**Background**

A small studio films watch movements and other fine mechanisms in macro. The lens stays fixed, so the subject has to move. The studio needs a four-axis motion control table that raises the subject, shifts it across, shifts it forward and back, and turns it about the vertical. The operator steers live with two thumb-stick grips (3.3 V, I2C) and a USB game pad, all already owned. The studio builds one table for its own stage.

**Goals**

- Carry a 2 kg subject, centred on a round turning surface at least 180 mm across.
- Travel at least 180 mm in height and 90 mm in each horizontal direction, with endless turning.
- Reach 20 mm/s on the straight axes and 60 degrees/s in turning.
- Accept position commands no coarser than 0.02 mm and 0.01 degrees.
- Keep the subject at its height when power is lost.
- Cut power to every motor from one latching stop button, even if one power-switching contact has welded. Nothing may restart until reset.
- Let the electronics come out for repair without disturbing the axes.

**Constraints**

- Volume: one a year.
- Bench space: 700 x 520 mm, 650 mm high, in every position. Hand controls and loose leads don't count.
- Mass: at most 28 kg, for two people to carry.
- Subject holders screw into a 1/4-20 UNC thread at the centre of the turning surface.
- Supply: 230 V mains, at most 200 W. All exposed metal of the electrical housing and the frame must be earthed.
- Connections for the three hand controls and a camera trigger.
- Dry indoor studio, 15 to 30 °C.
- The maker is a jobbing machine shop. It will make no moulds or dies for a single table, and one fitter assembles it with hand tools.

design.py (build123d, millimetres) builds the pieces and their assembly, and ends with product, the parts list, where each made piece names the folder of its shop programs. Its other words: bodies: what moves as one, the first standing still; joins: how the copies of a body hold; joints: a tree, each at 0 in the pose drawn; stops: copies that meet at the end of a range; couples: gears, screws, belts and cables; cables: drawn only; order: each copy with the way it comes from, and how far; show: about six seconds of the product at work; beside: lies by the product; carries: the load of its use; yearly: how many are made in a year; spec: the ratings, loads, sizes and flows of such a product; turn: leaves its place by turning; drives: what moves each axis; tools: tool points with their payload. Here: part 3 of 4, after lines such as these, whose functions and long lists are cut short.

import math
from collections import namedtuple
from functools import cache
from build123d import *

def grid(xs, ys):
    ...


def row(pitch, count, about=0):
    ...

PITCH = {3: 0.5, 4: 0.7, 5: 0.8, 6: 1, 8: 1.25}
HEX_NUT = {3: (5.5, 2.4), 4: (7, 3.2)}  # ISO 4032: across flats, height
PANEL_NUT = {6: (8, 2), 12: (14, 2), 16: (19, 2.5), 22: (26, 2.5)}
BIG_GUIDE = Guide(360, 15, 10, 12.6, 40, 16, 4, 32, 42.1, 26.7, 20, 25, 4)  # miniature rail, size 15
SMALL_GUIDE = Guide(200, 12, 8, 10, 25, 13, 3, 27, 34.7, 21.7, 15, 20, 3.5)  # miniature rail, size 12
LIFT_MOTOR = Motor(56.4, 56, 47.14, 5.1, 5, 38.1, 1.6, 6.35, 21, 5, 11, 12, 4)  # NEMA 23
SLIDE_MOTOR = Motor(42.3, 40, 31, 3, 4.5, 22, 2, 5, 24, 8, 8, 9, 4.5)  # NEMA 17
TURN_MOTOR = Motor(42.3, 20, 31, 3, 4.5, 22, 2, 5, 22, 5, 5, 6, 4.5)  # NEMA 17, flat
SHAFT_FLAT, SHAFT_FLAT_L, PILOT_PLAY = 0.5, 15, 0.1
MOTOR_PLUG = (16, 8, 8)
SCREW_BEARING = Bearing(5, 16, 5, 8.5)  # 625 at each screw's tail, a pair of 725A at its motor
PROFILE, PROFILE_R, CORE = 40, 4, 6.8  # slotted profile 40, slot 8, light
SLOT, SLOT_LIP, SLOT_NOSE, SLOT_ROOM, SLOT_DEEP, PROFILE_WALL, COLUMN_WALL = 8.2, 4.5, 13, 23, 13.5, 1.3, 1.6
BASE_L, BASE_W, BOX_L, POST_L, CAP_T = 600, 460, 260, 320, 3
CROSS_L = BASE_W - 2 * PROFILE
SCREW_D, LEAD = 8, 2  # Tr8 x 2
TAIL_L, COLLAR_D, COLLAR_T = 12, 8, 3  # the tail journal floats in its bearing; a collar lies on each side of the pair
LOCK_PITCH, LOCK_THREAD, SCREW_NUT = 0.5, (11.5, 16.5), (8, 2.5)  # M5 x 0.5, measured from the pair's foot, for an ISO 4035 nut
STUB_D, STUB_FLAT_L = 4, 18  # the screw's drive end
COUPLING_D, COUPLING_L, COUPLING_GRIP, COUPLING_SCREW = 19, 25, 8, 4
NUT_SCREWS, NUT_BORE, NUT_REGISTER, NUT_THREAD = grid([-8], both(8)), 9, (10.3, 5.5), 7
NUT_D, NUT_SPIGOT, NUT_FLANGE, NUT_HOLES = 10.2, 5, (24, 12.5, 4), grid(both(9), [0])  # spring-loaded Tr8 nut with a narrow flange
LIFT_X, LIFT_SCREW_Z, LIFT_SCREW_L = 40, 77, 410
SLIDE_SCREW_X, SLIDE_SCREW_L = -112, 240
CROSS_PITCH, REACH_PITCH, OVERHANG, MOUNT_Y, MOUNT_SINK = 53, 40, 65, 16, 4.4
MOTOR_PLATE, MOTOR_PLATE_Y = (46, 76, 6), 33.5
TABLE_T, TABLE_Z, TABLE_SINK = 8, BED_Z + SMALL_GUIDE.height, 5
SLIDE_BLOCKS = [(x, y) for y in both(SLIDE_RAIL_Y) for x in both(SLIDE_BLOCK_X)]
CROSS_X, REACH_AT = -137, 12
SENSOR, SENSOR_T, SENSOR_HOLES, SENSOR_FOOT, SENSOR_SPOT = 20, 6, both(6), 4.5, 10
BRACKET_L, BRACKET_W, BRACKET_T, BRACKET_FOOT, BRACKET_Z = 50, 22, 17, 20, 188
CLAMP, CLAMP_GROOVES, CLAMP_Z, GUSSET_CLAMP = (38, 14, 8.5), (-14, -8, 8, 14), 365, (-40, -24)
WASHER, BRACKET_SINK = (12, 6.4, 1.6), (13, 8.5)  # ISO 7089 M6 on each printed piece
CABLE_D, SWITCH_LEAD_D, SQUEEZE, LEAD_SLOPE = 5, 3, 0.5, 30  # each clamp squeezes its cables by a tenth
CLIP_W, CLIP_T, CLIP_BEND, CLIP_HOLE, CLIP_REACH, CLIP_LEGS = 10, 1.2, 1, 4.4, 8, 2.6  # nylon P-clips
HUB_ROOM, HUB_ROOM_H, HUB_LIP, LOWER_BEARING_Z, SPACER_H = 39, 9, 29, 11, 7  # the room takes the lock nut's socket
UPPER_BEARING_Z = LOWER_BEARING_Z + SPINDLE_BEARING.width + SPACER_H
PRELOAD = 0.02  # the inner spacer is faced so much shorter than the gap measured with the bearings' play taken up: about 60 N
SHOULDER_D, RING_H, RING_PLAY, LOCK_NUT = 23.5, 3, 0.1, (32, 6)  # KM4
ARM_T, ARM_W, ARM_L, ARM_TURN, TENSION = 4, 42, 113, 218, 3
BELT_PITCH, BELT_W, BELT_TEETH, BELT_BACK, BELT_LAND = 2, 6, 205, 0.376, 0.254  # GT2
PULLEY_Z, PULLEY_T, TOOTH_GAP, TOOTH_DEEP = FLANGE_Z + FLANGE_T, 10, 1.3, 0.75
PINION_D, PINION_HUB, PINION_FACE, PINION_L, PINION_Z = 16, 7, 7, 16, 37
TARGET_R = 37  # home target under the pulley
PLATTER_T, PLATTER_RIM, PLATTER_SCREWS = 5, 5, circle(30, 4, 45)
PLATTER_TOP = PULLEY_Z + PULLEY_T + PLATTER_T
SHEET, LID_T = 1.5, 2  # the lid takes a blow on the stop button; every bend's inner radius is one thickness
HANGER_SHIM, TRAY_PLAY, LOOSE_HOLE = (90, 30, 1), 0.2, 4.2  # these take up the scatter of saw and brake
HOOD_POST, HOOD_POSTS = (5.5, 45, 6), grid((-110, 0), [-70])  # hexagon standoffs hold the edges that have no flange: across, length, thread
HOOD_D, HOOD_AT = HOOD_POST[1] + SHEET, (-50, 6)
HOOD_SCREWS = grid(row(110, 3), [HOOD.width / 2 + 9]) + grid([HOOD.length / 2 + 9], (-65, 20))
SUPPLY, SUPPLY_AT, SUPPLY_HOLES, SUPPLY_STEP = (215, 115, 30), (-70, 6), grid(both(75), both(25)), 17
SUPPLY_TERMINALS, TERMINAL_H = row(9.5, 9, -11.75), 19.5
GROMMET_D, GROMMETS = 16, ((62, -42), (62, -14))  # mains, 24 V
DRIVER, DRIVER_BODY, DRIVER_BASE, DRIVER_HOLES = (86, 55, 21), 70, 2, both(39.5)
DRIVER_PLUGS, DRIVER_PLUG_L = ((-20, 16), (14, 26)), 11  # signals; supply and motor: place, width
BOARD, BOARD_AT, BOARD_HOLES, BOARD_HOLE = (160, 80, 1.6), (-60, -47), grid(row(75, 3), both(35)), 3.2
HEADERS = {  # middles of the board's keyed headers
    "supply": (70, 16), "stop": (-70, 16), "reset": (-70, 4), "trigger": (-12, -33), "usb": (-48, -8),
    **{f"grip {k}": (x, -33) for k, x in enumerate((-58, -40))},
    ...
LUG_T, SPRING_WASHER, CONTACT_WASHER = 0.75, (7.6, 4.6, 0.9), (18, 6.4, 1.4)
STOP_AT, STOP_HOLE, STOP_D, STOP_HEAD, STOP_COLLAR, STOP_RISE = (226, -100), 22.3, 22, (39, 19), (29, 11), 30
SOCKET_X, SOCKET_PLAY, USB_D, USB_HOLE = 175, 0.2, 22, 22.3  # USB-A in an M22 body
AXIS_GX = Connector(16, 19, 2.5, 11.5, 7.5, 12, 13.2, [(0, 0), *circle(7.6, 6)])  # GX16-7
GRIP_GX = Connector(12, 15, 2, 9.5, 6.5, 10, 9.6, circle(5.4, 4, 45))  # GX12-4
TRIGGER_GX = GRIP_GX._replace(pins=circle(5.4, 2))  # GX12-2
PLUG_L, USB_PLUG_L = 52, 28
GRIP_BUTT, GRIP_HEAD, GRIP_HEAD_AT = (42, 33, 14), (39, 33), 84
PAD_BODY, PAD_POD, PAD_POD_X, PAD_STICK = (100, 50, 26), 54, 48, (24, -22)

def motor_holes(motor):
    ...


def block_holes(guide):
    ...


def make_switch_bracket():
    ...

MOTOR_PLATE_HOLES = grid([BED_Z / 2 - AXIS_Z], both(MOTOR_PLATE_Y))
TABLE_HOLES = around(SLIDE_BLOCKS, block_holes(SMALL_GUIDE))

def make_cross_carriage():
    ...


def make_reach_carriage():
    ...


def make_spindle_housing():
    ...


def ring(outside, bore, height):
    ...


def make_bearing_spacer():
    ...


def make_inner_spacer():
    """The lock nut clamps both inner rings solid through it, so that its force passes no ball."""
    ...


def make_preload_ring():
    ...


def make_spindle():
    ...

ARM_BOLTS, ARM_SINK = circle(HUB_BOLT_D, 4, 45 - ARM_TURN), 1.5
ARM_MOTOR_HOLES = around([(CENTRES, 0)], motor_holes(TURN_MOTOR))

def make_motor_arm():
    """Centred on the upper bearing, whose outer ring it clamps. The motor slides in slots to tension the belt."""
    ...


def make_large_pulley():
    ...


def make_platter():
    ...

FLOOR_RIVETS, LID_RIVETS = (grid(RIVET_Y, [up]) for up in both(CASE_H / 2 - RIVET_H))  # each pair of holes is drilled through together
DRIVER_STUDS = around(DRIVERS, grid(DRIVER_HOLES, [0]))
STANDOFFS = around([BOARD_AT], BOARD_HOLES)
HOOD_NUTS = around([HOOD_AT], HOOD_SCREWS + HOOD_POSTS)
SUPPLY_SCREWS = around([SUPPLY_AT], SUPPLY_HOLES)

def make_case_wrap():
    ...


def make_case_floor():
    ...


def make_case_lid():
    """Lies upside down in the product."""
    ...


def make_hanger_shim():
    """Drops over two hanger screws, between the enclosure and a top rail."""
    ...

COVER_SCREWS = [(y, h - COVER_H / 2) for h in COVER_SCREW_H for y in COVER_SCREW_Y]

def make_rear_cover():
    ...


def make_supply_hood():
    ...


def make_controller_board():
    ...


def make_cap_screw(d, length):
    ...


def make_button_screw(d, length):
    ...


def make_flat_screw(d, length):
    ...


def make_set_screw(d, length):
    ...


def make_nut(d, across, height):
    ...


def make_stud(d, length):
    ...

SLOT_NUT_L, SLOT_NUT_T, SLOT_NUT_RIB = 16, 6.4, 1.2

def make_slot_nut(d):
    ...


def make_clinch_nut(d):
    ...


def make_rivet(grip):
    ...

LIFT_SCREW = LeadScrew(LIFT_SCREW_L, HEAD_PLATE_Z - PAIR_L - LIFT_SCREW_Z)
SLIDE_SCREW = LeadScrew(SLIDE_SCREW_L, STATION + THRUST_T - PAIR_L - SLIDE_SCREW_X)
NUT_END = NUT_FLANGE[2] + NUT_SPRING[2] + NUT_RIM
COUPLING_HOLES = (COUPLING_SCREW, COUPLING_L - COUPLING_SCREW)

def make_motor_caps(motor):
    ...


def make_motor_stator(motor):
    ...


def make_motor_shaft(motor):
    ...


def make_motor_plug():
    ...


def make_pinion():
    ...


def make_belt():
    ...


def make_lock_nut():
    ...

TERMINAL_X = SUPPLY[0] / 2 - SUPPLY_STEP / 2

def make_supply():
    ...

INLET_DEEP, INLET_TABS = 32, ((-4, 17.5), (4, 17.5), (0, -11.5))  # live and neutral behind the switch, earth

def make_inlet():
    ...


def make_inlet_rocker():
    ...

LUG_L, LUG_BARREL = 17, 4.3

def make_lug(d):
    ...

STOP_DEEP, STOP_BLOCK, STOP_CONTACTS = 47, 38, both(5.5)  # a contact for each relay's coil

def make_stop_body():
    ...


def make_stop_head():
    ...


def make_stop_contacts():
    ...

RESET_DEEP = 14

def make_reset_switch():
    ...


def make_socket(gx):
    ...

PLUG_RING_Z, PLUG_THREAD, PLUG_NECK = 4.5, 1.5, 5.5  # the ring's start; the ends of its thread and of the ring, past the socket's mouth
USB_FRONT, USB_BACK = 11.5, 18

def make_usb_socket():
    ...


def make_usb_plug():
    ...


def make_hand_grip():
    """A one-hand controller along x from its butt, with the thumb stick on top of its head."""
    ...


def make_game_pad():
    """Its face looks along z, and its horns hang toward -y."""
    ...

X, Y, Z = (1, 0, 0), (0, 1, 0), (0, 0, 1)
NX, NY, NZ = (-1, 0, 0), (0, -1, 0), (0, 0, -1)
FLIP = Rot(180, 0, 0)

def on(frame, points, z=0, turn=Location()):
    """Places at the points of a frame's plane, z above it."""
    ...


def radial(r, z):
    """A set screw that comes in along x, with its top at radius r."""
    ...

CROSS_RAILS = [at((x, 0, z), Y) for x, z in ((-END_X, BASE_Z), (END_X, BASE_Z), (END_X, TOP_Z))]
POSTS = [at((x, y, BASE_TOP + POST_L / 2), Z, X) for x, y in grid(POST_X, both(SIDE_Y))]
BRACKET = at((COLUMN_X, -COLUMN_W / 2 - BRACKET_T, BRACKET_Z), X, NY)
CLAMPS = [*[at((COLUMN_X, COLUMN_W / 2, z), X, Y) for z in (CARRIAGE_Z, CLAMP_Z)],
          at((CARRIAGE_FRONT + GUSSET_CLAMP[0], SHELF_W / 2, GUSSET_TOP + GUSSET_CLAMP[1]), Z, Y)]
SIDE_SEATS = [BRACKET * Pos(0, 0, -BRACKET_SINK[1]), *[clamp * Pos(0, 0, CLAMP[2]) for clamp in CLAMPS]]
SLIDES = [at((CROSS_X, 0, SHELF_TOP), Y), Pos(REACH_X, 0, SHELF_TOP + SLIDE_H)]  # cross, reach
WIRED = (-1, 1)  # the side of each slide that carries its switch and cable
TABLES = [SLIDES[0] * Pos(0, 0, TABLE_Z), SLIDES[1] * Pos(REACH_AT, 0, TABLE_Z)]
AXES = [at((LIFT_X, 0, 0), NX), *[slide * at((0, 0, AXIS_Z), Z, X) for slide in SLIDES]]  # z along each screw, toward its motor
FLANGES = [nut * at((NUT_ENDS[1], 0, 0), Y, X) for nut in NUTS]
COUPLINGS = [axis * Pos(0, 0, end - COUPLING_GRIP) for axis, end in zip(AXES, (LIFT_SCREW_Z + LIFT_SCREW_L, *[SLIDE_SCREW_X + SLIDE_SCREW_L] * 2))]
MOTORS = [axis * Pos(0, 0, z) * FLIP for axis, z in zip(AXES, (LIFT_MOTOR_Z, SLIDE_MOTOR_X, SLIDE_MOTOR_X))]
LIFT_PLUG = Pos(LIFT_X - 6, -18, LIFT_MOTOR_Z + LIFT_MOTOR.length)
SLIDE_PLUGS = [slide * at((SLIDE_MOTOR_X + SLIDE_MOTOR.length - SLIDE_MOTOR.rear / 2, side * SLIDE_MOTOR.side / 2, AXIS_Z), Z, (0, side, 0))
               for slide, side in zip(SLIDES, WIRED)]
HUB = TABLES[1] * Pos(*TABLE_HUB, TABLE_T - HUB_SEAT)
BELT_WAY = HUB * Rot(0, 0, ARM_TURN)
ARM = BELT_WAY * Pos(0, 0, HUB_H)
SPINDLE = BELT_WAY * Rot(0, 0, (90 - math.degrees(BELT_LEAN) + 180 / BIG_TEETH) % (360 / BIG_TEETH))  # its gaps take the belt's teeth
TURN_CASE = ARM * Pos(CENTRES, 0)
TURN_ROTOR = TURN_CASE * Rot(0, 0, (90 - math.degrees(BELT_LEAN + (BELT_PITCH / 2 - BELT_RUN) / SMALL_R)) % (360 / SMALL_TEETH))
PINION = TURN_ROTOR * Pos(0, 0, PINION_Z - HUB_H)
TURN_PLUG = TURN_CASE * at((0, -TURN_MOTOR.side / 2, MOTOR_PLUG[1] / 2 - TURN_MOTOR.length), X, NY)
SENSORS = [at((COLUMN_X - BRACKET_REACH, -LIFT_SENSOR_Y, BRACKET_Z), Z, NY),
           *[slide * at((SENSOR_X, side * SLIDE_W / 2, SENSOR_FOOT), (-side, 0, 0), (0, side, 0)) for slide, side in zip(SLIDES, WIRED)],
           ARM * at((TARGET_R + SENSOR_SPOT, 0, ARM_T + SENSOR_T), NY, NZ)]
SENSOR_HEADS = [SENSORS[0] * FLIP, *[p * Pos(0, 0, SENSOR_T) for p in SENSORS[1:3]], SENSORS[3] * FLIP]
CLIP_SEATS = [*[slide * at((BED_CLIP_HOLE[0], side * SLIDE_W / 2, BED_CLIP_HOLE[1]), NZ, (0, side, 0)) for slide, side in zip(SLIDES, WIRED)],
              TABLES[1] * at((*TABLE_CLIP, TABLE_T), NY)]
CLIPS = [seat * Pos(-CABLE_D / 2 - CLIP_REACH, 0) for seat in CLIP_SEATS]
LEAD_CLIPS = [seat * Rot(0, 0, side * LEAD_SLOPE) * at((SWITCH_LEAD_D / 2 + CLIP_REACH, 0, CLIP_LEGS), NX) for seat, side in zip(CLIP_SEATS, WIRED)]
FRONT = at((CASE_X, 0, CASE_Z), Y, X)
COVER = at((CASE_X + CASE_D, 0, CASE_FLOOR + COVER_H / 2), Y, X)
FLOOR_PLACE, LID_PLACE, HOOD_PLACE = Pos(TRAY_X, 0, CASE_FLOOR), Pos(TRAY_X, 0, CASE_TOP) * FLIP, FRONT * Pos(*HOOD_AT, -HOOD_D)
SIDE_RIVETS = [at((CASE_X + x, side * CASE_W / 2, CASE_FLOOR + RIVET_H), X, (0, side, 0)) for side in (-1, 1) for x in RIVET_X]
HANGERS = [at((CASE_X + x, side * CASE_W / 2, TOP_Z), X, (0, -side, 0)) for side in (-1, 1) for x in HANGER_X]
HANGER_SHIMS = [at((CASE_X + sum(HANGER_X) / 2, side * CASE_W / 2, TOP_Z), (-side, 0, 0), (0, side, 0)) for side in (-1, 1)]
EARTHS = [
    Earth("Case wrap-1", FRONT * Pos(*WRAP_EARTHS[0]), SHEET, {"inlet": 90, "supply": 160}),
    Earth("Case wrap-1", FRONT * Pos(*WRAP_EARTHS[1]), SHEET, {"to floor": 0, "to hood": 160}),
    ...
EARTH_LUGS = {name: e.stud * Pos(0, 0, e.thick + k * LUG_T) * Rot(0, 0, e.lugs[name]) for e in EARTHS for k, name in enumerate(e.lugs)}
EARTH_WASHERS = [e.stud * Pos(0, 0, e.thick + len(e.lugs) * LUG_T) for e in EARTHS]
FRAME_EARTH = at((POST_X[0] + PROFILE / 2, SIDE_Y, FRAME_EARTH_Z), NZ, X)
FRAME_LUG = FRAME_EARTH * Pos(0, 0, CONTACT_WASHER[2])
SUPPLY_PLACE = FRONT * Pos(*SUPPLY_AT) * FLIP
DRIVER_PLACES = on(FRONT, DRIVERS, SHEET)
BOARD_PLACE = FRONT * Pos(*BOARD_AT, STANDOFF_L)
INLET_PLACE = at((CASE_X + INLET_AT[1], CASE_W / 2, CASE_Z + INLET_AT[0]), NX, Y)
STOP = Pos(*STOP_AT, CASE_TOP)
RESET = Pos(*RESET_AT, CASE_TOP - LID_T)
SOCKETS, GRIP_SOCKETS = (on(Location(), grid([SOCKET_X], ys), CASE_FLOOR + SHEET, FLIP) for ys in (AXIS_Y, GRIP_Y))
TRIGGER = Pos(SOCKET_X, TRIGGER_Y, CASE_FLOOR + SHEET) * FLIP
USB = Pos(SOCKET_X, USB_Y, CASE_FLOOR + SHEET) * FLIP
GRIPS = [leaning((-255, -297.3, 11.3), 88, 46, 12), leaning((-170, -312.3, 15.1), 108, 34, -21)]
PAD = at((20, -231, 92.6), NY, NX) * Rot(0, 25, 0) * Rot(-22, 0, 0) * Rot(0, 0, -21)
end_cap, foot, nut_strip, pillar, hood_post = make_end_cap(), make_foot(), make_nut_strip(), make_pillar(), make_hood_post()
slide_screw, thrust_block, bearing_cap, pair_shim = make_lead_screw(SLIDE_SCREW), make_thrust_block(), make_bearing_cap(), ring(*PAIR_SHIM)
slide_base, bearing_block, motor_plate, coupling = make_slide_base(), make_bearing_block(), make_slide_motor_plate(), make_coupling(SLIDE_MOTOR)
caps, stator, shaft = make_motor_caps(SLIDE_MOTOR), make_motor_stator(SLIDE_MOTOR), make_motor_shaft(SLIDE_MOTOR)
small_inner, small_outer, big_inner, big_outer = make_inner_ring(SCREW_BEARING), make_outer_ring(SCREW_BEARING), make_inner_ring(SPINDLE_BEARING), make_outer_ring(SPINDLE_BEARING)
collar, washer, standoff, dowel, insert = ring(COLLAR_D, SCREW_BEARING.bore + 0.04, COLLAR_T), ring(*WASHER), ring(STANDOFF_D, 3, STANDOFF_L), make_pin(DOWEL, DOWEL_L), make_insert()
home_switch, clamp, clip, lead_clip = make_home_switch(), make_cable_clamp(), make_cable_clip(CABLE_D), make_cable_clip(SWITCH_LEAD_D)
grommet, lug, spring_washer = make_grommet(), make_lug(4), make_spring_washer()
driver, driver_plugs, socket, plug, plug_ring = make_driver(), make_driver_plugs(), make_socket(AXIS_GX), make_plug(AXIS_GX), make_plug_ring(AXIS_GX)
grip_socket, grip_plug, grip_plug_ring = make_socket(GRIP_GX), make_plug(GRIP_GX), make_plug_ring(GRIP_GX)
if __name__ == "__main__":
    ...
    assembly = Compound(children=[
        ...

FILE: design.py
        *[p * Pos(0, 0, SLIDE_SCREW_X) * slide_screw for p in AXES[1:]],  # Slide lead screw
        *[p * coupling for p in COUPLINGS[1:]],  # Slide coupling
        *[p * motor_plate for p in MOTORS[1:]],  # Slide motor plate
        *[p * make_button_screw(4, 16) for motor in MOTORS[1:] for p in on(motor, MOTOR_PLATE_HOLES, 0, FLIP)],  # Motor plate screw
        *[p * caps for p in MOTORS[1:]],  # Slide motor caps
        *[p * stator for p in MOTORS[1:]],  # Slide motor stator
        *[p * shaft for p in MOTORS[1:]],  # Slide motor shaft
        *[p * make_motor_plug() for p in SLIDE_PLUGS],  # Slide motor plug
        *[p * make_flat_screw(3, 10) for motor in MOTORS[1:] for p in on(motor, motor_holes(SLIDE_MOTOR), MOTOR_PLATE[2])],  # Slide motor screw
        TABLES[0] * make_cross_carriage(),  # Cross carriage-1
        TABLES[1] * make_reach_carriage(),  # Reach carriage-1
        *[p * make_cap_screw(3, 6) for table in TABLES for p in on(table, TABLE_HOLES, TABLE_T - TABLE_SINK)],  # Slide carriage screw
        *[p * make_flat_screw(4, 16) for table in TABLES for p in on(table, NUT_SCREWS, TABLE_T)],  # Slide nut screw

        HUB * make_spindle_housing(),  # Spindle housing-1
        *[HUB * Pos(0, 0, z) * big_outer for z in (LOWER_BEARING_Z, UPPER_BEARING_Z)],  # Spindle bearing outer
        *[HUB * Pos(0, 0, z) * big_inner for z in (LOWER_BEARING_Z, UPPER_BEARING_Z)],  # Spindle bearing inner
        HUB * Pos(0, 0, UPPER_BEARING_Z - SPACER_H) * make_bearing_spacer(),  # Bearing spacer-1
        HUB * Pos(0, 0, UPPER_BEARING_Z - SPACER_H + PRELOAD / 2) * make_inner_spacer(),  # Inner spacer-1
        SPINDLE * make_spindle(),  # Spindle-1
        HUB * Pos(0, 0, LOWER_BEARING_Z - RING_H) * make_preload_ring(),  # Preload ring-1
        HUB * Pos(0, 0, LOWER_BEARING_Z - RING_H - LOCK_NUT[1]) * make_lock_nut(),  # Spindle lock nut-1
        ARM * make_motor_arm(),  # Motor arm-1
        *[p * make_button_screw(4, 40) for p in on(ARM, ARM_BOLTS, ARM_T - ARM_SINK)],  # Housing screw
        TURN_CASE * make_motor_caps(TURN_MOTOR),  # Turn motor caps-1
        TURN_CASE * make_motor_stator(TURN_MOTOR),  # Turn motor stator-1
        TURN_ROTOR * make_motor_shaft(TURN_MOTOR),  # Turn motor shaft-1
        TURN_PLUG * make_motor_plug(),  # Turn motor plug-1
        *[p * make_button_screw(3, 8) for p in on(ARM, ARM_MOTOR_HOLES, ARM_T)],  # Turn motor screw
        PINION * make_pinion(),  # Small pulley-1
        PINION * radial(TURN_MOTOR.shaft / 2 - SHAFT_FLAT + 5, PINION_HUB / 2) * make_set_screw(3, 5),  # Pulley set screw-1
        SPINDLE * Pos(0, 0, PULLEY_Z) * make_large_pulley(),  # Large pulley-1
        SPINDLE * Pos(TARGET_R, 0, PULLEY_Z) * FLIP * make_button_screw(4, 8),  # Target screw-1
        BELT_WAY * Pos(0, 0, PINION_Z + PINION_HUB + 1 + (PINION_FACE - BELT_W) / 2) * make_belt(),  # Belt-1
        SPINDLE * Pos(0, 0, PLATTER_TOP) * make_platter(),  # Platter-1
        *[p * make_flat_screw(4, 20) for p in on(SPINDLE, PLATTER_SCREWS, PLATTER_TOP)],  # Platter screw

        BRACKET * make_switch_bracket(),  # Switch bracket-1
        *[p * insert for p in on(SENSOR_HEADS[0], grid(SENSOR_HOLES, [0]), -SENSOR_T)],  # Insert
        *[p * washer for p in SIDE_SEATS],  # Side washer
        *[p * Pos(0, 0, WASHER[2]) * make_button_screw(6, 20) for p in SIDE_SEATS],  # Side screw
        *[p * Rot(0, 0, 90) * Pos(0, 0, -SLOT_LIP) * make_slot_nut(6) for p in (BRACKET * Pos(0, 0, -BRACKET_T), *CLAMPS[:2])],  # Side nut
        *[p * home_switch for p in SENSORS],  # Home switch
        *[p * make_button_screw(3, 10) for head in SENSOR_HEADS for p in on(head, grid(SENSOR_HOLES, [0]))],  # Switch screw
        *[p * clamp for p in CLAMPS],  # Cable clamp
        *[p * clip for p in CLIPS],  # Cable clip
        *[p * lead_clip for p in LEAD_CLIPS],  # Lead clip
        *[p * Pos(0, 0, clips * CLIP_LEGS) * make_button_screw(4, 10) for p, clips in zip(CLIP_SEATS, (2, 2, 1))],  # Clip screw

        FRONT * make_case_wrap(),  # Case wrap-1
        FLOOR_PLACE * make_case_floor(),  # Case floor-1
        LID_PLACE * make_case_lid(),  # Case lid-1
        COVER * make_rear_cover(),  # Rear cover-1
        HOOD_PLACE * make_supply_hood(),  # Supply hood-1
        *[p * make_rivet(2 * SHEET) for p in on(FRONT, FLOOR_RIVETS, 0, FLIP)],  # Floor rivet
        *[p * make_rivet(2 * SHEET + TRAY_PLAY) for p in SIDE_RIVETS],  # Side rivet
        *[p * make_rivet(SHEET + LID_T) for p in on(FRONT, LID_RIVETS, 0, FLIP)],  # Lid rivet
        *[p * make_clinch_nut(3) for p in on(COVER, COVER_SCREWS[:3], -SHEET, FLIP) + on(COVER, COVER_SCREWS[3:], -LID_T, FLIP)],  # Cover nut
        *[p * make_button_screw(3, 6) for p in on(COVER, COVER_SCREWS, SHEET)],  # Cover screw
        *[p * make_clinch_nut(3) for p in on(FRONT, HOOD_NUTS, SHEET)],  # Hood nut
        *[p * hood_post for p in on(HOOD_PLACE, HOOD_POSTS, HOOD_D, FLIP)],  # Hood standoff
        *[p * make_button_screw(3, 6) for p in on(HOOD_PLACE, HOOD_SCREWS, HOOD_D - SHEET, FLIP) + on(HOOD_PLACE, HOOD_POSTS, 0, FLIP)],  # Hood screw
        *[p * Pos(0, 0, SHEET + TRAY_PLAY + LID_T) * make_clinch_nut(4) for p in HANGERS],  # Hanger nut
        *[p * make_hanger_shim() for p in HANGER_SHIMS],  # Hanger shim
        *[p * FLIP * Pos(0, 0, HANGER_SHIM[2] + PROFILE - SLOT_DEEP) * make_cap_screw(4, 35) for p in HANGERS],  # Hanger screw
        SUPPLY_PLACE * make_supply(),  # Power supply-1
        *[p * make_button_screw(4, 5) for p in on(FRONT, SUPPLY_SCREWS, SHEET)],  # Supply screw
        *[p * grommet for p in on(FRONT, GROMMETS, SHEET)],  # Grommet
        *[p * make_stud(3, 8) for p in on(FRONT, DRIVER_STUDS)],  # Driver stud
        *[p * driver for p in DRIVER_PLACES],  # Stepper driver
        *[p * driver_plugs for p in DRIVER_PLACES],  # Driver terminals
        *[p * make_nut(3, *HEX_NUT[3]) for p in on(FRONT, DRIVER_STUDS, SHEET + DRIVER_BASE)],  # Driver nut
        *[p * standoff for p in on(FRONT, STANDOFFS)],  # Standoff
        BOARD_PLACE * make_controller_board(),  # Controller board-1
        *[p * make_button_screw(3, 6) for p in on(BOARD_PLACE, BOARD_HOLES, BOARD[2])],  # Board screw
        *[e.stud * make_stud(4, 10) for e in EARTHS],  # Earth stud
        *[p * lug for p in EARTH_LUGS.values()],  # Earth lug
        *[p * spring_washer for p in EARTH_WASHERS],  # Earth washer
        *[p * Pos(0, 0, SPRING_WASHER[2]) * make_nut(4, *HEX_NUT[4]) for p in EARTH_WASHERS],  # Earth nut
        FRAME_EARTH * Pos(0, 0, -SLOT_LIP) * make_slot_nut(6),  # Frame earth nut-1
        FRAME_EARTH * ring(*CONTACT_WASHER),  # Frame earth washer-1
        FRAME_LUG * make_lug(6),  # Frame earth lug-1
        FRAME_LUG * Pos(0, 0, LUG_T) * make_button_screw(6, 12),  # Frame earth screw-1
        INLET_PLACE * make_inlet(),  # Mains inlet-1
        INLET_PLACE * make_inlet_rocker(),  # Mains rocker-1
        STOP * make_stop_body(),  # Stop button body-1
        STOP * make_stop_head(),  # Stop button head-1
        STOP * Pos(0, 0, -LID_T - 6) * make_nut(STOP_D, 27, 6),  # Stop button nut-1
        STOP * make_stop_contacts(),  # Stop button contacts-1
        RESET * make_reset_switch(),  # Reset switch-1
        RESET * Pos(0, 0, LID_T) * make_nut(6, *PANEL_NUT[6]),  # Reset switch nut-1
        *[p * socket for p in SOCKETS],  # Socket
        *[p * Pos(0, 0, SHEET) * make_nut(AXIS_GX.thread, *PANEL_NUT[AXIS_GX.thread]) for p in SOCKETS],  # Socket nut
        *[p * plug for p in SOCKETS],  # Plug
        *[p * plug_ring for p in SOCKETS],  # Plug ring
        *[p * grip_socket for p in GRIP_SOCKETS],  # Grip socket
        TRIGGER * make_socket(TRIGGER_GX),  # Trigger socket-1

        *[p * Pos(0, 0, SHEET) * make_nut(GRIP_GX.thread, *PANEL_NUT[GRIP_GX.thread]) for p in (*GRIP_SOCKETS, TRIGGER)],  # Small socket nut
        *[p * grip_plug for p in GRIP_SOCKETS],  # Grip plug
        *[p * grip_plug_ring for p in GRIP_SOCKETS],  # Grip plug ring
        USB * make_usb_socket(),  # USB socket-1
        USB * Pos(0, 0, SHEET) * make_nut(USB_D, *PANEL_NUT[USB_D]),  # USB socket nut-1
        USB * Pos(0, 0, USB_FRONT) * make_usb_plug(),  # USB plug-1
        *[p * make_hand_grip() for p in GRIPS],  # Hand grip
        PAD * make_game_pad(),  # Game pad-1
    ])


# ---------------------------------------------------------------- wiring
def cable(d, finish, *way, bend=0):
    """A cable along corner points, rounded at each. A body's name among them carries the points after it."""
    body, corners = "frame", []
    for item in way:
        if isinstance(item, str):
            body = item
        else:
            corners.append((body, Vector(item)))
    legs = [b - a for (_, a), (_, b) in zip(corners, corners[1:])]
    turns = [0, *[math.tan(math.radians(a.get_angle(b)) / 2) for a, b in zip(legs, legs[1:])], 0]
    room = [leg.length / max(a + b, 0.001) for leg, a, b in zip(legs, turns, turns[1:])]
    stops = [(*corners[0], legs[0])]
    for k, (body, corner) in enumerate(corners[1:-1]):
        reach = turns[k + 1] * min(bend or 5 * d, room[k], room[k + 1])
        stops += [(body, corner - legs[k].normalized() * reach, legs[k]), (body, corner + legs[k + 1].normalized() * reach, legs[k + 1])]
    stops.append((*corners[-1], legs[-1]))
    stops = [a for a, b in zip(stops, stops[1:]) if (a[1] - b[1]).length > 1] + stops[-1:]
    return {"d": d, "finish": finish, "through": [[body, [round(v, 2) for v in point], [round(v, 4) for v in leg.normalized()]] for body, point, leg in stops]}


def point(place, x=0, y=0, z=0):
    return (place * Pos(x, y, z)).position


def header(name, aside=0):
    x, y = HEADERS[name]
    return point(BOARD_PLACE, x + aside, y, BOARD[2])


def driver_terminal(k, x):
    return point(DRIVER_PLACES[k], x, -DRIVER[1] / 2 - DRIVER_PLUG_L, DRIVER[2] / 2)


def from_supply(terminal, grommet, y, z):
    """From a terminal of the supply, through a grommet, into the enclosure."""
    start, hole = point(SUPPLY_PLACE, TERMINAL_X, SUPPLY_TERMINALS[terminal], TERMINAL_H + 1.2), point(FRONT, *GROMMETS[grommet]) + (0, y, z)
    return start, (start.X, hole.Y, start.Z), (start.X - 4, hole.Y, hole.Z), hole + (24, 0, 0)


RED, BLACK, GREY, WHITE, BROWN, BLUE, GREEN = (f"{colour} plastic" for colour in ("red", "black", "grey", "white", "brown", "blue", "green"))


def earth_wires():
    into = {name: [point(lug, x, 0, LUG_BARREL / 2 + 0.1) for x in (LUG_L + 15, LUG_L)] for name, lug in {**EARTH_LUGS, "frame": FRAME_LUG}.items()}
    tab, hole = point(INLET_PLACE, *INLET_TABS[2], -INLET_DEEP), point(FRONT, *GROMMETS[0]) - (0, 0, 4.6)
    bonds = {"floor": [], "frame": [], "lid": [into["to lid"][0] + (34, 0, 12)], "hood": [hole + (24, 0, 0), (into["hood"][0].X, hole.Y, hole.Z)],
             "cover": [(225, 120, 275), (242, 105, 195), (250, 165, 195)]}  # its loop lets the cover be laid aside
    return [cable(2.5, GREEN, tab, tab - (0, 18, 0), into["inlet"][0] + (24, 0, 0), *into["inlet"]),
            cable(2.5, GREEN, *from_supply(6, 0, 3, 1), *into["supply"]),
            *[cable(2.5, GREEN, *into[f"to {name}"][::-1], *way, *into[name]) for name, way in bonds.items()]]


def power_wires():
    live, neutral = (point(INLET_PLACE, x, y, -INLET_DEEP) for x, y in INLET_TABS[:2])
    wires = []
    for tab, terminal, y, colour in ((live, 8, -3, BROWN), (neutral, 7, 0, BLUE)):
        way = from_supply(terminal, 0, y, -y - 2)
        wires.append(cable(2.5, colour, *way[:3], (tab.X, way[3].Y, way[3].Z), tab - (0, 40, 0), tab))
    for terminal, y, colour in ((2, 2, RED), (3, -2, BLACK)):
        end = header("supply", -y)
        wires.append(cable(3, colour, *from_supply(terminal, 1, y, 0)[:3], point(FRONT, *GROMMETS[1], 36) + (0, y, 0), end + (24, 0, 0), end))
    for side in (-1, 1):
        for x, pins in zip(STOP_CONTACTS, row(5, 2)):
            start, end = point(STOP, x, side * (STOP_BLOCK / 2 - 5), -STOP_DEEP), header("stop", pins + side * 1.25)
            wires.append(cable(1.6, RED, start, start - (0, 0, 30), (start.X + 14, end.Y, end.Z), end))
        start, end = point(RESET, 0, (side + 1) * 2.35, -RESET_DEEP), header("reset", side * 1.25)
        wires.append(cable(1.6, WHITE, start, start - (0, 0, 60), (start.X, end.Y, end.Z), end))
    return wires


def control_wires():
    wires = []
    for k, socket in enumerate(SOCKETS):
        for d, colour, start, end, lane in ((3, GREY, header(f"step {k}"), driver_terminal(k, -20), 200 + 4 * k),
                                            (2, RED, header(f"power {k}", -2), driver_terminal(k, 4.5), 182 + 4 * k),
                                            (2, BLACK, header(f"power {k}", 2), driver_terminal(k, 8.3), 184 + 4 * k)):
            wires.append(cable(d, colour, start, (lane, start.Y, start.Z), (lane, end.Y, end.Z - 14), end - (0, 0, 14), end))
        start, end, lane = driver_terminal(k, 18), point(socket, z=-AXIS_GX.cups), 220 + 6 * k
        wires.append(cable(4, BLACK, start, start - (0, 0, 20), (lane, start.Y, start.Z - 20), (lane, end.Y, end.Z + 20), end + (0, 0, 20), end))
    signals = [(f"{name} {k}", socket, gx) for name, sockets, gx in (("home", SOCKETS, AXIS_GX), ("grip", GRIP_SOCKETS, GRIP_GX)) for k, socket in enumerate(sockets)]
    for name, socket, gx in (*signals, ("trigger", TRIGGER, TRIGGER_GX)):
        start, end = point(socket, *max(gx.pins), -gx.cups), header(name)
        wires.append(cable(2.5, GREY, start, start + (0, 0, 12), end + (22, 0, 0), end))
    start, end = point(USB, z=-USB_BACK), header("usb") + (2.5, 0, 0)
    wires.append(cable(3, BLACK, start, start + (0, 0, 40), end + (32, 0, 0), end + (32, -36, 0), end - (0, 36, 0), end))
    return wires


def up_the_column(k, groove):
    """From an axis plug over the deck, and up the column's far side through both clamps."""
    start, lane = point(SOCKETS[k], z=PLUG_L), point(CLAMPS[0], CLAMP_GROOVES[groove], 0, CABLE_D / 2)
    return start, (start.X, start.Y, 26), (135 + 5 * k, 96 + 6 * k, 26), (lane.X, lane.Y, 110), (lane.X, lane.Y, CLAMP_Z + (100 if k == 0 else 32))


def to_the_cantilever(k):
    """On in a hanging loop to the clamp on the far gusset."""
    way, lane = up_the_column(k, 3 - k), point(CLAMPS[2], CLAMP_GROOVES[4 - k], 0, CABLE_D / 2)
    x, y, z = 2.5 * k, 112 + 6 * k, way[-1][2]
    clamped = [lane + (u, 0, 0) for u in (29, CLAMP[1] / 2, -CLAMP[1] / 2, -27)]
    return *way, (x + 70, y, z), (x + 30, y, 325), (x + 64, y, 292), "lift", (clamped[0].X, y + 18, lane.Z), *clamped


def axis_cables():
    clips = [point(clip, z=CABLE_D / 2 + CLIP_T) for clip in CLIPS]
    held = [[point(clip, 0, side * v, SWITCH_LEAD_D / 2 + CLIP_T) for v in (-15.5, CLIP_W / 2, 20)] for clip, side in zip(LEAD_CLIPS, WIRED)]
    cross, reach, turn = (point(plug, z=MOTOR_PLUG[2]) for plug in (*SLIDE_PLUGS, TURN_PLUG))
    lift = point(LIFT_PLUG, 0, MOTOR_PLUG[1] / 2, MOTOR_PLUG[2] / 2)
    leads = [point(sensor, way * SENSOR / 2, 0, SENSOR_T / 2) for sensor, way in zip(SENSORS, (-1, 1, -1, 1))]
    boots = [[point(socket, 0, 3, PLUG_L + z) for z in (30, 0)] for socket in SOCKETS]
    return [
        cable(CABLE_D, BLACK, *up_the_column(0, 3), (80, 24, CLAMP_Z + 100), (80, 24, lift.Z), (lift.X, 24, lift.Z), lift),
        cable(CABLE_D, BLACK, *to_the_cantilever(1), (-62, 90, 200), (clips[0].X, 104, clips[0].Z), clips[0] - (0, CLIP_W / 2, 0),
              (clips[0].X, cross.Y, cross.Z), cross),
        cable(CABLE_D, BLACK, *to_the_cantilever(2), (-55, 150, 178), "cross", (-101, 110, clips[1].Z),
              (-101, clips[1].Y, clips[1].Z), clips[1] - (CLIP_W / 2, 0, 0), (reach.X, clips[1].Y, clips[1].Z), reach),
        cable(CABLE_D, BLACK, *to_the_cantilever(3), (-55, 170, 162), "reach", (-98, 120, clips[2].Z), (-98, clips[2].Y, clips[2].Z),
              clips[2] + (CLIP_W / 2, 0, 0), (-200, clips[2].Y, clips[2].Z), point(TURN_PLUG, z=30), turn),
        cable(SWITCH_LEAD_D, BLACK, leads[0], leads[0] - (0, 0, 25), (100, -85, 110), (140, -70, 60), *boots[0]),
        cable(SWITCH_LEAD_D, GREY, "lift", leads[1], *held[0], (-26, 148, 145),
              "frame", (-96, 146, 108), (-124, 146, 74), (-60, 172, 68), (100, 168, 64), (236, 160, 24), (205, 60, 50), *boots[1]),
        cable(SWITCH_LEAD_D, GREY, "cross", leads[2], *held[1], held[1][2] + (0, 60, -2),
              "lift", (-70, 120, 140), "frame", (-52, 120, 84), (0, 150, 68), (100, 162, 64), (228, 154, 24), (199, 60, 50), *boots[2]),
        # The turn switch's lead is spliced to three spare cores of the motor's cable, just behind the plug
        cable(SWITCH_LEAD_D, BLACK, "reach", leads[3], point(SENSORS[3], 48, 0, SENSOR_T / 2), point(TURN_PLUG, -5, 0, 27), point(TURN_PLUG, -5, 0, MOTOR_PLUG[2])),
    ]


def hand_cables():
    leads = []
    for k, (socket, grip) in enumerate(zip(GRIP_SOCKETS, GRIPS)):
        start, y = point(socket, z=PLUG_L), -170 + 24 * k
        leads.append(cable(3, WHITE, start, start - (0, 0, 14), (140, start.Y, 45), (95, y, 68), (40, y, 68),
                           (-10, y, 24), (-205, y, 24), (-255, y, 74), (-315, y, 74), (-322, y - 15, 2),
                           (-305 - 8 * k, -255 + 10 * k, 2), (point(grip).X - 48, -275 + 25 * k, 2), point(grip, 7, 38), point(grip, 7, GRIP_BUTT[0] / 2), bend=40))
    start = point(USB, z=USB_FRONT + USB_PLUG_L)
    leads.append(cable(4, BLACK, start, (start.X, start.Y, 70), (125, 150, 66), (40, 150, 66), (-40, 130, 56), (-125, 0, 54), (-85, -85, 54), (30, -100, 62),
                       point(PAD, -95, 0, -25), point(PAD, -70, 40, -8), point(PAD, 0, 38), point(PAD, 0, PAD_BODY[1] / 2), bend=70))
    return leads


# ---------------------------------------------------------------- parts list, bodies and order of assembly
def made(name, material, finish):
    return {name: {"folder": name.lower().replace(" ", "_"), "material": material, "finish": finish}}


def bought(name, material, finish, grams, *threads, **more):
    return {"bought": name, "material": material, "finish": finish, "grams": grams, **({"threads": list(threads)} if threads else {}), **more}


def thread(d, start, end, pitch=None, male=False):
    return {"male": male, "d": d, "pitch": pitch or PITCH[d], "from": list(start), "to": list(end)}


def motor_pieces(name, motor, sold_as, caps, grams):
    threads = [thread(3, (x, y, 0), (x, y, -motor.deep)) for x, y in motor_holes(motor) if motor.hole == 3]
    return {f"{name} motor caps": bought(sold_as, "die-cast aluminium", caps, grams[0], *threads),
            f"{name} motor stator": bought(sold_as, "laminated steel", "black paint", grams[1]),
            f"{name} motor shaft": bought(sold_as, "stainless steel 303", "ground steel", grams[2]),
            f"{name} motor plug": bought(sold_as, "pa6", WHITE, 1)}


def guide_pieces(name, guide, load, grams):
    sold_as = f"profile rail and carriage miniature {guide.rail_w}, standard, {guide.length} long, {load} kN"
    threads = [thread(3, (x, y, guide.height), (x, y, guide.height - guide.deep)) for x, y in block_holes(guide)]
    return {f"{name} rail": bought(sold_as, "bearing steel", "ground steel", grams[0]),
            f"{name} ball block": bought(sold_as, "bearing steel", "black steel", grams[1], *threads)}


def coupling_piece(motor, finish):
    threads = [thread(4, (d / 2, 0, z), (COUPLING_D / 2, 0, z)) for d, z in zip((STUB_D, motor.shaft), COUPLING_HOLES)]
    return bought(f"slit shaft coupling 19 x 25, bores {STUB_D} and {motor.shaft}", "aluminium 7075", finish, 16, *threads)


def socket_piece(gx, grams):
    sold_as = f"GX aviation connector, {gx.thread} mm panel socket, {len(gx.pins)} pins, 125 V, 5 A"
    return bought(sold_as, "zinc alloy", "nickel", grams, thread(gx.thread, (0, 0, 0), (0, 0, gx.front), 1, True))


def plug_pieces(name, gx, grams):
    sold_as = f"GX{gx.thread}-{len(gx.pins)} cable plug with boot, 5 A"
    return {name: bought(sold_as, "zinc alloy", "black rubber", grams[0]),
            f"{name} ring": bought(sold_as, "zinc alloy", "nickel", grams[1], thread(gx.thread, (0, 0, PLUG_RING_Z), (0, 0, gx.front + PLUG_THREAD), 1))}


def lead_screw_piece(screw):
    return bought(f"lead screw Tr8 x 2, rolled, {screw.length} long, with machined ends", "stainless steel 304", "stainless steel", round(0.28 * screw.length),
                  thread(SCREW_D, (0, 0, TAIL_L), (0, 0, screw.pair - COLLAR_T), LEAD, True),
                  thread(SCREW_BEARING.bore, *[(0, 0, screw.pair + z) for z in LOCK_THREAD], LOCK_PITCH, True))


def panel_nut(name, d, pitch, grams):
    return bought(name, "brass", "nickel", grams, thread(d, (0, 0, 0), (0, 0, PANEL_NUT[d][1]), pitch))


EXTRUDED, PLATE, SHEET_METAL = "aluminium 6063-T6", "aluminium 6061-T6", "aluminium 5052-H32"
MADE = {
    (EXTRUDED, "aluminium"): ("Base rail", "Top rail", "Cross rail", "Column rail", "Post"),
    (EXTRUDED, "black anodised"): ("Column",),
    (PLATE, "black anodised"): ("Foot block", "Head block", "Head plate", "Lift motor plate", "Lift carriage", "Shelf", "Near gusset", "Far gusset",
                                "Slide base", "Bearing block", "Thrust block", "Nut holder", "Slide motor plate", "Cross carriage", "Reach carriage",
                                "Spindle housing", "Motor arm"),
    (PLATE, "aluminium"): ("Pillar", "Hand wheel", "Large pulley", "Platter"),
    ("stainless steel 303", "stainless steel"): ("Spindle", "Bearing spacer", "Inner spacer", "Preload ring"),
    ("mild steel S235", "zinc steel"): ("Nut strip",),
    (SHEET_METAL, "black paint"): ("Case wrap", "Case floor", "Case lid", "Rear cover"),
    (SHEET_METAL, "#c4c6b4 paint"): ("Supply hood",),
    (SHEET_METAL, "aluminium"): ("Hanger shim",),
    (SHEET_METAL, "black anodised"): ("Bearing cap",),
    ("PA12", BLACK): ("Switch bracket", "Cable clamp"),
    ("plywood", "beech"): ("Deck",),
    ("FR4", GREEN): ("Controller board",),
}
STANDARD = {
    "ISO4762 M3x6": ("Slide carriage screw",), "ISO4762 M3x10": ("Slide rail screw", "Flange screw"),
    "ISO4762 M3x12": ("Lift carriage screw",), "ISO4762 M3x16": ("Lift rail screw",),
    "ISO4762 M4x10": ("Slide bolt",), "ISO4762 M4x20": ("Shelf bolt",), "ISO4762 M4x35": ("Hanger screw",), "ISO4762 M5x12": ("Lift motor screw",),
    "ISO4762 M5x8": ("Lift target screw",), "ISO4762 M5x20": ("Gusset bolt",), "ISO4762 M5x70": ("Pillar screw",), "ISO4762 M6x20": ("Block bolt",),
    "ISO7380 M3x6": ("Cover screw", "Hood screw", "Board screw"), "ISO7380 M3x8": ("Turn motor screw",), "ISO7380 M3x10": ("Switch screw", "Bearing cap screw"),
    "ISO7380 M4x5": ("Supply screw",), "ISO7380 M4x8": ("Target screw",), "ISO7380 M4x10": ("Clip screw",),
    "ISO7380 M4x16": ("Bearing block screw", "Motor plate screw"), "ISO7380 M4x40": ("Housing screw",),
    "ISO7380 M5x16": ("Head screw",), "ISO7380 M6x12": ("Frame earth screw",), "ISO7380 M6x20": ("Side screw",),
    "ISO7380 M8x16": ("Column screw",), "ISO7380 M8x20": ("End screw", "Head block screw"),
    "ISO10642 M3x10": ("Slide motor screw",), "ISO10642 M4x16": ("Shelf screw", "Slide nut screw"), "ISO10642 M4x20": ("Platter screw",),
    "ISO10642 M4x25": ("Lift nut screw",), "ISO10642 M6x30": ("Deck screw",),
    "ISO4026 M3x5": ("Pulley set screw",), "ISO4026 M3x8": ("Wheel set screw",), "ISO4026 M4x5": ("Coupling set screw",), "ISO4035 M5x0.5": ("Screw lock nut",),
    "ISO4032 M3": ("Driver nut",), "ISO4032 M4": ("Earth nut",), "ISO7089 M6": ("Side washer",), "ISO2338 4x12": ("Dowel",), "INSERT M3x4": ("Insert",),
    "CLINCH M3": ("Cover nut", "Hood nut"), "CLINCH M4": ("Hanger nut",), "STANDOFF M3x10": ("Standoff",),
    "STUD M3x8": ("Driver stud",), "STUD M4x10": ("Earth stud",), "FOOT 30x4": ("Foot",),
    "BEARING 625": ("Screw bearing outer", "Screw bearing inner"), "BEARING 6804": ("Spindle bearing outer", "Spindle bearing inner"),
}
DRIVER_NAME, INLET_NAME = "stepper driver 24 V 3 A, 256 microsteps, step and direction", "mains entry module C14 with two-pole switch and T4A fuse, 250 V 10 A"
STOP_NAME, RESET_NAME = "emergency stop button 22 mm, low head, twist release, 2 NC", "toggle switch M6, momentary, 3 A"
USB_NAME, NUT_NAME = "USB-A panel socket M22, 5 V", "anti-backlash nut Tr8 x 2, acetal, narrow flange, preloaded to 20 N"
PAIR_NAME = "angular contact ball bearing 725A, 5 x 16 x 5, matched for light preload"
PIECES = {
    **{name: entry for kind, names in MADE.items() for piece in names for name, entry in made(piece, *kind).items()},
    **{name: {"bought": size} for size, names in STANDARD.items() for name in names},
    **{f"{name} nut": bought(f"T-slot nut, slot 8, M{d}, sliding, 16 long", "mild steel", "zinc steel", 9, thread(d, (0, 0, SLOT_NUT_RIB), (0, 0, -SLOT_NUT_T)))
       for name, d in (("Deck", 6), ("Column", 8), ("Block", 6), ("Side", 6), ("Frame earth", 6))},
    "End cap": bought("end cap for profile 40 x 40", "pa6", GREY, 5),
    "Column cap": bought("end cap for profile 40 x 40, black", "pa6", BLACK, 5),
    **guide_pieces("Lift", BIG_GUIDE, 4.61, (382, 59)),
    **guide_pieces("Slide", SMALL_GUIDE, 2.84, (130, 34)),
    **motor_pieces("Lift", LIFT_MOTOR, "NEMA stepper motor 23, 56 x 56, D shaft 6.35, 1.2 N m, 2.8 A, with plug", "aluminium", (106, 588, 6)),
    **motor_pieces("Slide", SLIDE_MOTOR, "NEMA stepper motor 17, 42 x 40, D shaft 5, 0.42 N m, 1.7 A, with plug", "black paint", (53, 223, 4)),
    **motor_pieces("Turn", TURN_MOTOR, "NEMA stepper motor 17, 42 x 20, D shaft 5, 0.14 N m, 1 A, with plug", "black paint", (34, 92, 4)),
    "Lift lead screw": lead_screw_piece(LIFT_SCREW),
    "Slide lead screw": lead_screw_piece(SLIDE_SCREW),
    "Lead nut": bought(NUT_NAME, "acetal (POM)", BLACK, 2.5, thread(SCREW_D, (0, 0, -NUT_SPIGOT), (0, 0, NUT_END), LEAD)),
    "Lead nut spring": bought(NUT_NAME, "spring steel", "bright steel", 1.5),
    "Fixed bearing outer": bought(PAIR_NAME, "bearing steel", "ground steel", 3.5),
    "Fixed bearing inner": bought(PAIR_NAME, "bearing steel", "ground steel", 1.4),
    "Lift coupling": coupling_piece(LIFT_MOTOR, "aluminium"),
    "Slide coupling": coupling_piece(SLIDE_MOTOR, "black anodised"),
    "Collar": bought("precision spacer collar 5 x 8 x 3", "steel", "black steel", 0.7),
    "Bearing shim": bought("shim ring 10 x 16 x 0.2, steel, DIN 988", "steel", "bright steel", 0.2),
    "Spindle lock nut": bought("slotted lock nut KM4, M20 x 1", "steel", "bright steel", 19, thread(20, (0, 0, 0), (0, 0, LOCK_NUT[1]), 1)),
    "Small pulley": bought("timing pulley GT2, 20 teeth, 6 mm belt, bore 5", "aluminium 6061", "aluminium", 6,
                           thread(3, (TURN_MOTOR.shaft / 2, 0, PINION_HUB / 2), (PINION_D / 2, 0, PINION_HUB / 2))),
    "Belt": bought("timing belt round-tooth 2 mm, 6 wide, endless, 410 long, 205 teeth", "rubber", "black rubber", 3),
    "Home switch": bought("inductive proximity switch, flat 20 x 20 x 6, 24 V, 3-wire NPN, 5 mm", "pbt", BLACK, 8),
    "Cable clip": bought("nylon P-clip 5 mm, 10 wide, M4, black", "pa6", BLACK, 0.6, flexible=True),
    "Lead clip": bought("nylon P-clip 3 mm, 10 wide, M4, black", "pa6", BLACK, 0.5, flexible=True),
    **{f"{name} rivet": bought(f"blind rivet 3.2 x {length}, dome, aluminium, grip {grip}", "aluminium", "aluminium", 0.3, set=True)
       for name, length, grip in (("Floor", 6, "1.5 to 3.5"), ("Side", 6, "1.5 to 3.5"), ("Lid", 8, "3.5 to 5"))},
    "Power supply": bought("enclosed power supply 24 V 200 W, 8.8 A, 215 x 115 x 30", "aluminium", "aluminium",
                           660, *[thread(4, (x, y, 0), (x, y, 4)) for x, y in SUPPLY_HOLES]),
    "Hood standoff": bought("male-female hexagon standoff M3 x 45 + 6, 5.5 across flats, steel", "steel", "zinc steel", 9,
                            thread(3, (0, 0, 0), (0, 0, -HOOD_POST[2]), male=True), thread(3, (0, 0, HOOD_POST[1]), (0, 0, HOOD_POST[1] - HOOD_POST[2]))),
    "Grommet": bought("rubber grommet for a 16 mm hole, 16 x 12, 1.5 mm panel", "rubber", "black rubber", 1.4, flexible=True),
    "Stepper driver": bought(DRIVER_NAME, "aluminium", "dark grey paint", 100),
    "Driver terminals": bought(DRIVER_NAME, "pa6", GREEN, 10),
    "Earth lug": bought("crimp ring terminal M4, 1.5 mm2", "copper, tinned", "tin", 0.7),
    "Earth washer": bought("spring lock washer M4, DIN 127 B, 4.1 x 7.6 x 0.9", "zinc steel", "zinc steel", 0.2),
    "Frame earth lug": bought("crimp ring terminal M6, 1.5 mm2", "copper, tinned", "tin", 1),
    "Frame earth washer": bought("serrated contact washer M6, 18 x 1.4", "spring steel", "zinc steel", 2.4),
    "Mains inlet": bought(INLET_NAME, "pa6", BLACK, 27),
    "Mains rocker": bought(INLET_NAME, "pc", RED, 1.5),
    "Stop button body": bought(STOP_NAME, "pa6", "#e8d890 plastic", 14, thread(STOP_D, (0, 0, -13), (0, 0, -0.5), 1.5, True)),
    "Stop button head": bought(STOP_NAME, "pa6", "#e02040 plastic", 14),
    "Stop button nut": bought(STOP_NAME, "pa6", GREY, 4, thread(STOP_D, (0, 0, 0), (0, 0, 6), 1.5)),
    "Stop button contacts": bought(STOP_NAME, "pa6", GREY, 28),
    "Reset switch": bought(RESET_NAME, "brass", "chrome", 4, thread(6, (0, 0, 0.5), (0, 0, 7), 0.75, True)),
    "Reset switch nut": panel_nut("thin panel nut M6x0.75, hexagon 8, 2 thick, brass", 6, 0.75, 0.5),
    "Socket": socket_piece(AXIS_GX, 11.6),
    "Grip socket": socket_piece(GRIP_GX, 6.2),
    "Trigger socket": socket_piece(TRIGGER_GX, 6),
    "Socket nut": panel_nut("hex lock nut M16x1, 19 across flats, 2.5 high", AXIS_GX.thread, 1, 2.6),
    "Small socket nut": panel_nut("thin panel nut M12x1, hexagon 14, 2 thick, brass", GRIP_GX.thread, 1, 1),
    **plug_pieces("Plug", AXIS_GX, (19, 6)),
    **plug_pieces("Grip plug", GRIP_GX, (11, 3.6)),
    "USB socket": bought(USB_NAME, "pa6", BLACK, 12, thread(USB_D, (0, 0, 0), (0, 0, USB_FRONT), 1, True)),
    "USB socket nut": panel_nut("hex lock nut M22x1, 26 across flats, 2.5 high", USB_D, 1, 4.7),
    "USB plug": bought("USB-A plug, moulded on the pad's lead", "pvc", BLACK, 6),
    "Hand grip": bought("one-hand thumb-stick controller, 3.3 V, I2C", "ABS", "#98a4b0 plastic", 85),
    "Game pad": bought("USB game pad, two sticks, 5 V", "ABS", BLACK, 210),
}


def one(name, *numbers):
    return [f"{name}-{n}" for n in numbers or (1,)]


def batch(name, count, k=0):
    """The k-th lot of so many copies."""
    return one(name, *range(k * count + 1, (k + 1) * count + 1))


def motor_case(name, n=1):
    return [f"{name} motor {part}-{n}" for part in ("caps", "stator", "plug")]


def kind(k):
    """What the pieces of straight axis k are called, and their number."""
    return ("Slide", k) if k else ("Lift", 1)


def rotor(k):
    name, n = kind(k)
    return [f"{name} {part}-{n}" for part in ("lead screw", "coupling", "motor shaft")] + [f"Screw bearing inner-{k + 1}", f"Screw lock nut-{k + 1}"] + [
        copy for part in ("Fixed bearing inner", "Collar", "Coupling set screw") for copy in batch(part, 2, k)]


def nut_unit(k):
    return [f"{part}-{k + 1}" for part in ("Lead nut", "Lead nut spring")]


def nut_set(k):
    return nut_unit(k) + one("Nut holder", k + 1) + batch("Flange screw", 2, k)


def rings(name, n):
    return [f"{name} bearing outer-{n}", f"{name} bearing inner-{n}"]


def switch_set(k):
    return one("Home switch", k + 1) + batch("Switch screw", 2, k)


def slide_bed(k):
    counts = {"Slide base": 1, "Slide bolt": 4, "Slide rail": 2, "Slide rail screw": 16, "Bearing block": 1, "Bearing block screw": 4,
              "Thrust block": 1, "Bearing cap": 1, "Bearing cap screw": 2,
              "Slide motor plate": 1, "Motor plate screw": 2, "Slide motor screw": 4, "Cable clip": 1, "Lead clip": 1, "Clip screw": 1}
    own = [copy for name, count in counts.items() for copy in batch(name, count, k)] + one("Bearing shim", k + 2)
    return own + one("Screw bearing outer", k + 2) + batch("Fixed bearing outer", 2, k + 1) + batch("Dowel", 2, k + 1) + motor_case("Slide", k + 1) + switch_set(k + 1)


def slide_table(k):
    screws = batch("Slide carriage screw", 16, k) + batch("Slide nut screw", 2, k)
    return one(("Cross carriage", "Reach carriage")[k]) + batch("Slide ball block", 4, k) + screws + nut_set(k + 1)


def put(copies, way=None, travel=60, **more):
    return {"put": [copies] if isinstance(copies, str) else copies, **({"from": [round(v, 4) for v in way], "travel": travel} if way else {}), **more}


def group(name, steps, way=None, travel=60, **more):
    """Built on the bench, then put in as one."""
    return {"group": name, "steps": steps}, put(f"@{name}", way, travel, **more)


def toward(place, way):
    return tuple(point(place, *way) - point(place))


def framed(name, bar, k, place, way, travel):
    """A bar with its two end screws, whose heads then slide along the slots."""
    first, second = batch("End screw", 2, k)
    return group(name, [put(bar), put(first, toward(place, NX)), put(second, toward(place, X))], way, travel)


def screw_steps(k, tail, head):
    """The nut in its holder and both blocks go on a lead screw. The lock nut, at 1 N m, clamps the pair's inner rings between the collars."""
    name, n = kind(k)
    along, back, flange = toward(AXES[k], Z), toward(AXES[k], NZ), toward(FLANGES[k], Z)
    first, second = batch("Collar", 2, k)
    pair = [put(head), put(f"Bearing shim-{k + 1}", along), *[put(rings("Fixed", 2 * k + i), along) for i in (1, 2)]]
    cap = [put(f"Bearing cap-{k}", along), put(batch("Bearing cap screw", 2, k - 1), along)] if k else []  # on the lift, the head plate is the cap
    return [put(f"Nut holder-{k + 1}"), put(nut_unit(k), flange), put(batch("Flange screw", 2, k), flange), put(f"{name} lead screw-{n}", back, LIFT_SCREW_L),
            put(first, along, 100), *group(f"fixed end {k + 1}", pair + cap, along, 100), put(second, along, 100), put(f"Screw lock nut-{k + 1}", along, 100),
            *group(f"tail end {k + 1}", [put(tail), put(rings("Screw", k + 1), along)], back, 100)]


def slide_steps(k):
    n, along, side = k + 1, toward(SLIDES[k], X), toward(SLIDES[k], (0, WIRED[k], 0))
    motor = [put(motor_case("Slide", n) + one("Slide motor shaft", n)), put(f"Slide motor plate-{n}", toward(SLIDES[k], NX)),
             put(batch("Slide motor screw", 4, k), toward(SLIDES[k], NX))]
    bench = [
        put(f"Slide base-{n}"), put(batch("Slide rail", 2, k), Z), put(batch("Slide rail screw", 16, k), Z),
        put(batch("Slide ball block", 4, k)[1::2], toward(SLIDES[k], NX), 200), put(batch("Slide ball block", 4, k)[::2], toward(SLIDES[k], NX), 200),
        *group(f"slide screw {n}", screw_steps(n, f"Bearing block-{n}", f"Thrust block-{n}") + [put(f"Slide coupling-{n}", along), put(f"Coupling set screw-{2 * n + 1}", Z)], Z),
        put(batch("Bearing block screw", 4, k), Z),
        *group(f"slide motor {n}", motor, along), put(batch("Motor plate screw", 2, k), along), put(f"Coupling set screw-{2 * n + 2}", Z),
        put(f"Home switch-{n + 1}", side), put(batch("Switch screw", 2, n), side),
        put(f"Cable clip-{n}", side), put(f"Lead clip-{n}", side), put(f"Clip screw-{n}", side),
    ]
    parked = (CROSS_PITCH, REACH_PITCH / 2)[k]  # where the ball blocks leave the bolts free
    clear = {block: toward(SLIDES[k], (math.copysign(parked, x) - x - k * REACH_AT, 0, 0)) for block, (x, _) in zip(batch("Slide ball block", 4, k), SLIDE_BLOCKS)}
    return [put(batch("Dowel", 2, n), Z), *group(f"slide {n}", bench, Z), put(batch("Slide bolt", 4, k), Z, aside=clear),
            put(slide_table(k)[0], Z), put(batch("Slide carriage screw", 16, k), Z), put(batch("Slide nut screw", 2, k), Z)]


def earth_steps(*numbers):
    """The studs are pressed in first; each then takes its lugs, washer and nut."""
    steps = [put(f"Earth stud-{n}", toward(EARTHS[n - 1].stud, NZ), 20) for n in numbers]
    for n in numbers:
        earth = EARTHS[n - 1]
        stack = one("Earth lug", *[list(EARTH_LUGS).index(name) + 1 for name in earth.lugs]) + one("Earth washer", n) + one("Earth nut", n)
        steps += [put(copy, toward(earth.stud, Z), 20) for copy in stack]
    return steps


FRAME_STEPS = [
    *group("deck", [put("Deck-1"), put(batch("Foot", 4), NZ), put(batch("Deck screw", 6), NZ), put(batch("Deck nut", 6), Z)]),
    put(batch("Base rail", 2), X, BASE_L),
    *framed("front rail", "Cross rail-1", 0, CROSS_RAILS[0], NX, 60),
    *group("column on its rail", [
        put("Column-1"), put(one("End screw", 19, 20), NZ), put("Column rail-1", Y, CROSS_L), put("End screw-7", NY), put("End screw-8", Y)], X, 300),
    *framed("rear rail", "Cross rail-2", 1, CROSS_RAILS[1], X, 60),
    *framed("near front post", "Post-1", 5, POSTS[0], X, 300),
    *framed("far front post", "Post-2", 6, POSTS[1], X, 300),
    put("Frame earth nut-1", Z, 120), put(batch("Top rail", 2), X, BOX_L), put(batch("Column nut", 2), Z),
    *group("upper column rail", [
        put("Column rail-2"), put("Column screw-1", NY, 160), put("Column screw-2", Y, 160), put("End screw-9", NY), put("End screw-10", Y)], X, 240),
    *framed("top rear rail", "Cross rail-3", 2, CROSS_RAILS[2], X, 60),
    *framed("near rear post", "Post-3", 7, POSTS[2], X, 60),
    *framed("far rear post", "Post-4", 8, POSTS[3], X, 60),
    put(batch("End cap", 4), NX), put(batch("End cap", 4, 1), X),
]
LIFT_STEPS = [
    put(batch("Nut strip", 2), Z, 400), put(batch("Lift rail", 2), NX), put(batch("Lift rail screw", 18), NX),
    put(one("Lift ball block", 1, 3), Z, 400), put(one("Lift ball block", 2, 4), Z, 400),
    put(batch("Block nut", 2), Z, 400), put(batch("Block nut", 2, 1), Z), put(one("Side nut", 1, 2), Z, 400), put("Side nut-3", Z, 100), put(batch("Column cap", 2), Z),
    *group("lift screw", screw_steps(0, "Foot block-1", "Head block-1"), NX), put(batch("Block bolt", 4), NX), put(batch("Head block screw", 2), Z),
    *group("cantilever", [
        put("Lift carriage-1"), put("Lift target screw-1", NY), put(batch("Dowel", 2), NX), put(["Near gusset-1", "Far gusset-1"], NX), put(batch("Gusset bolt", 4), X),
        put("Shelf-1", Z), put(batch("Shelf bolt", 2), X), put(batch("Shelf screw", 6), Z)], NX),
    put(batch("Lift carriage screw", 16), NX), put(batch("Lift nut screw", 2), NX),
    put("Head plate-1", Z), put(batch("Head screw", 2), Z), put("Hand wheel-1", Z), put("Wheel set screw-1", NX),
    put("Lift coupling-1", Z), put("Coupling set screw-1", NX),
    put(batch("Pillar", 4), Z), put("Lift motor plate-1", Z), put(batch("Pillar screw", 4), Z, 80),
    put(motor_case("Lift") + one("Lift motor shaft"), Z), put(batch("Lift motor screw", 4), Z, 80), put("Coupling set screw-2", NX),
    put(batch("Cable clamp", 3), Y), put(one("Side washer", 2, 3, 4), Y), put(one("Side screw", 2, 3, 4), Y),
    *group("lift switch", [put("Switch bracket-1"), put(batch("Insert", 2), Y), put("Home switch-1", Y), put(batch("Switch screw", 2), Y)], NY),
    put("Side washer-1", NY), put("Side screw-1", NY),
]
ROTARY_STEPS = [
    put("Cable clip-3", Z), put("Clip screw-3", Z),
    *group("spindle", [  # each bearing is pressed on by its inner ring; the housing then slides over the outer rings
        put("Spindle-1"), put("Motor arm-1", NZ), put(rings("Spindle", 2), NZ), put("Inner spacer-1", NZ), put("Bearing spacer-1", NZ), put(rings("Spindle", 1), NZ),
        put("Spindle housing-1", NZ), put("Preload ring-1", NZ), put("Spindle lock nut-1", NZ),
        put(motor_case("Turn") + one("Turn motor shaft"), NZ), put(batch("Turn motor screw", 4), Z), put("Home switch-4", Z), put(batch("Switch screw", 2, 3), Z),
        put("Small pulley-1", Z), put("Pulley set screw-1", toward(PINION, X))], Z),
    put(batch("Housing screw", 4), Z), *group("large pulley", [put("Large pulley-1"), put("Target screw-1", NZ)], Z),
    put("Belt-1", Z),  # slipped on slack, then tensioned by sliding the motor in its slots
    put("Platter-1", Z), put(batch("Platter screw", 4), Z),
]
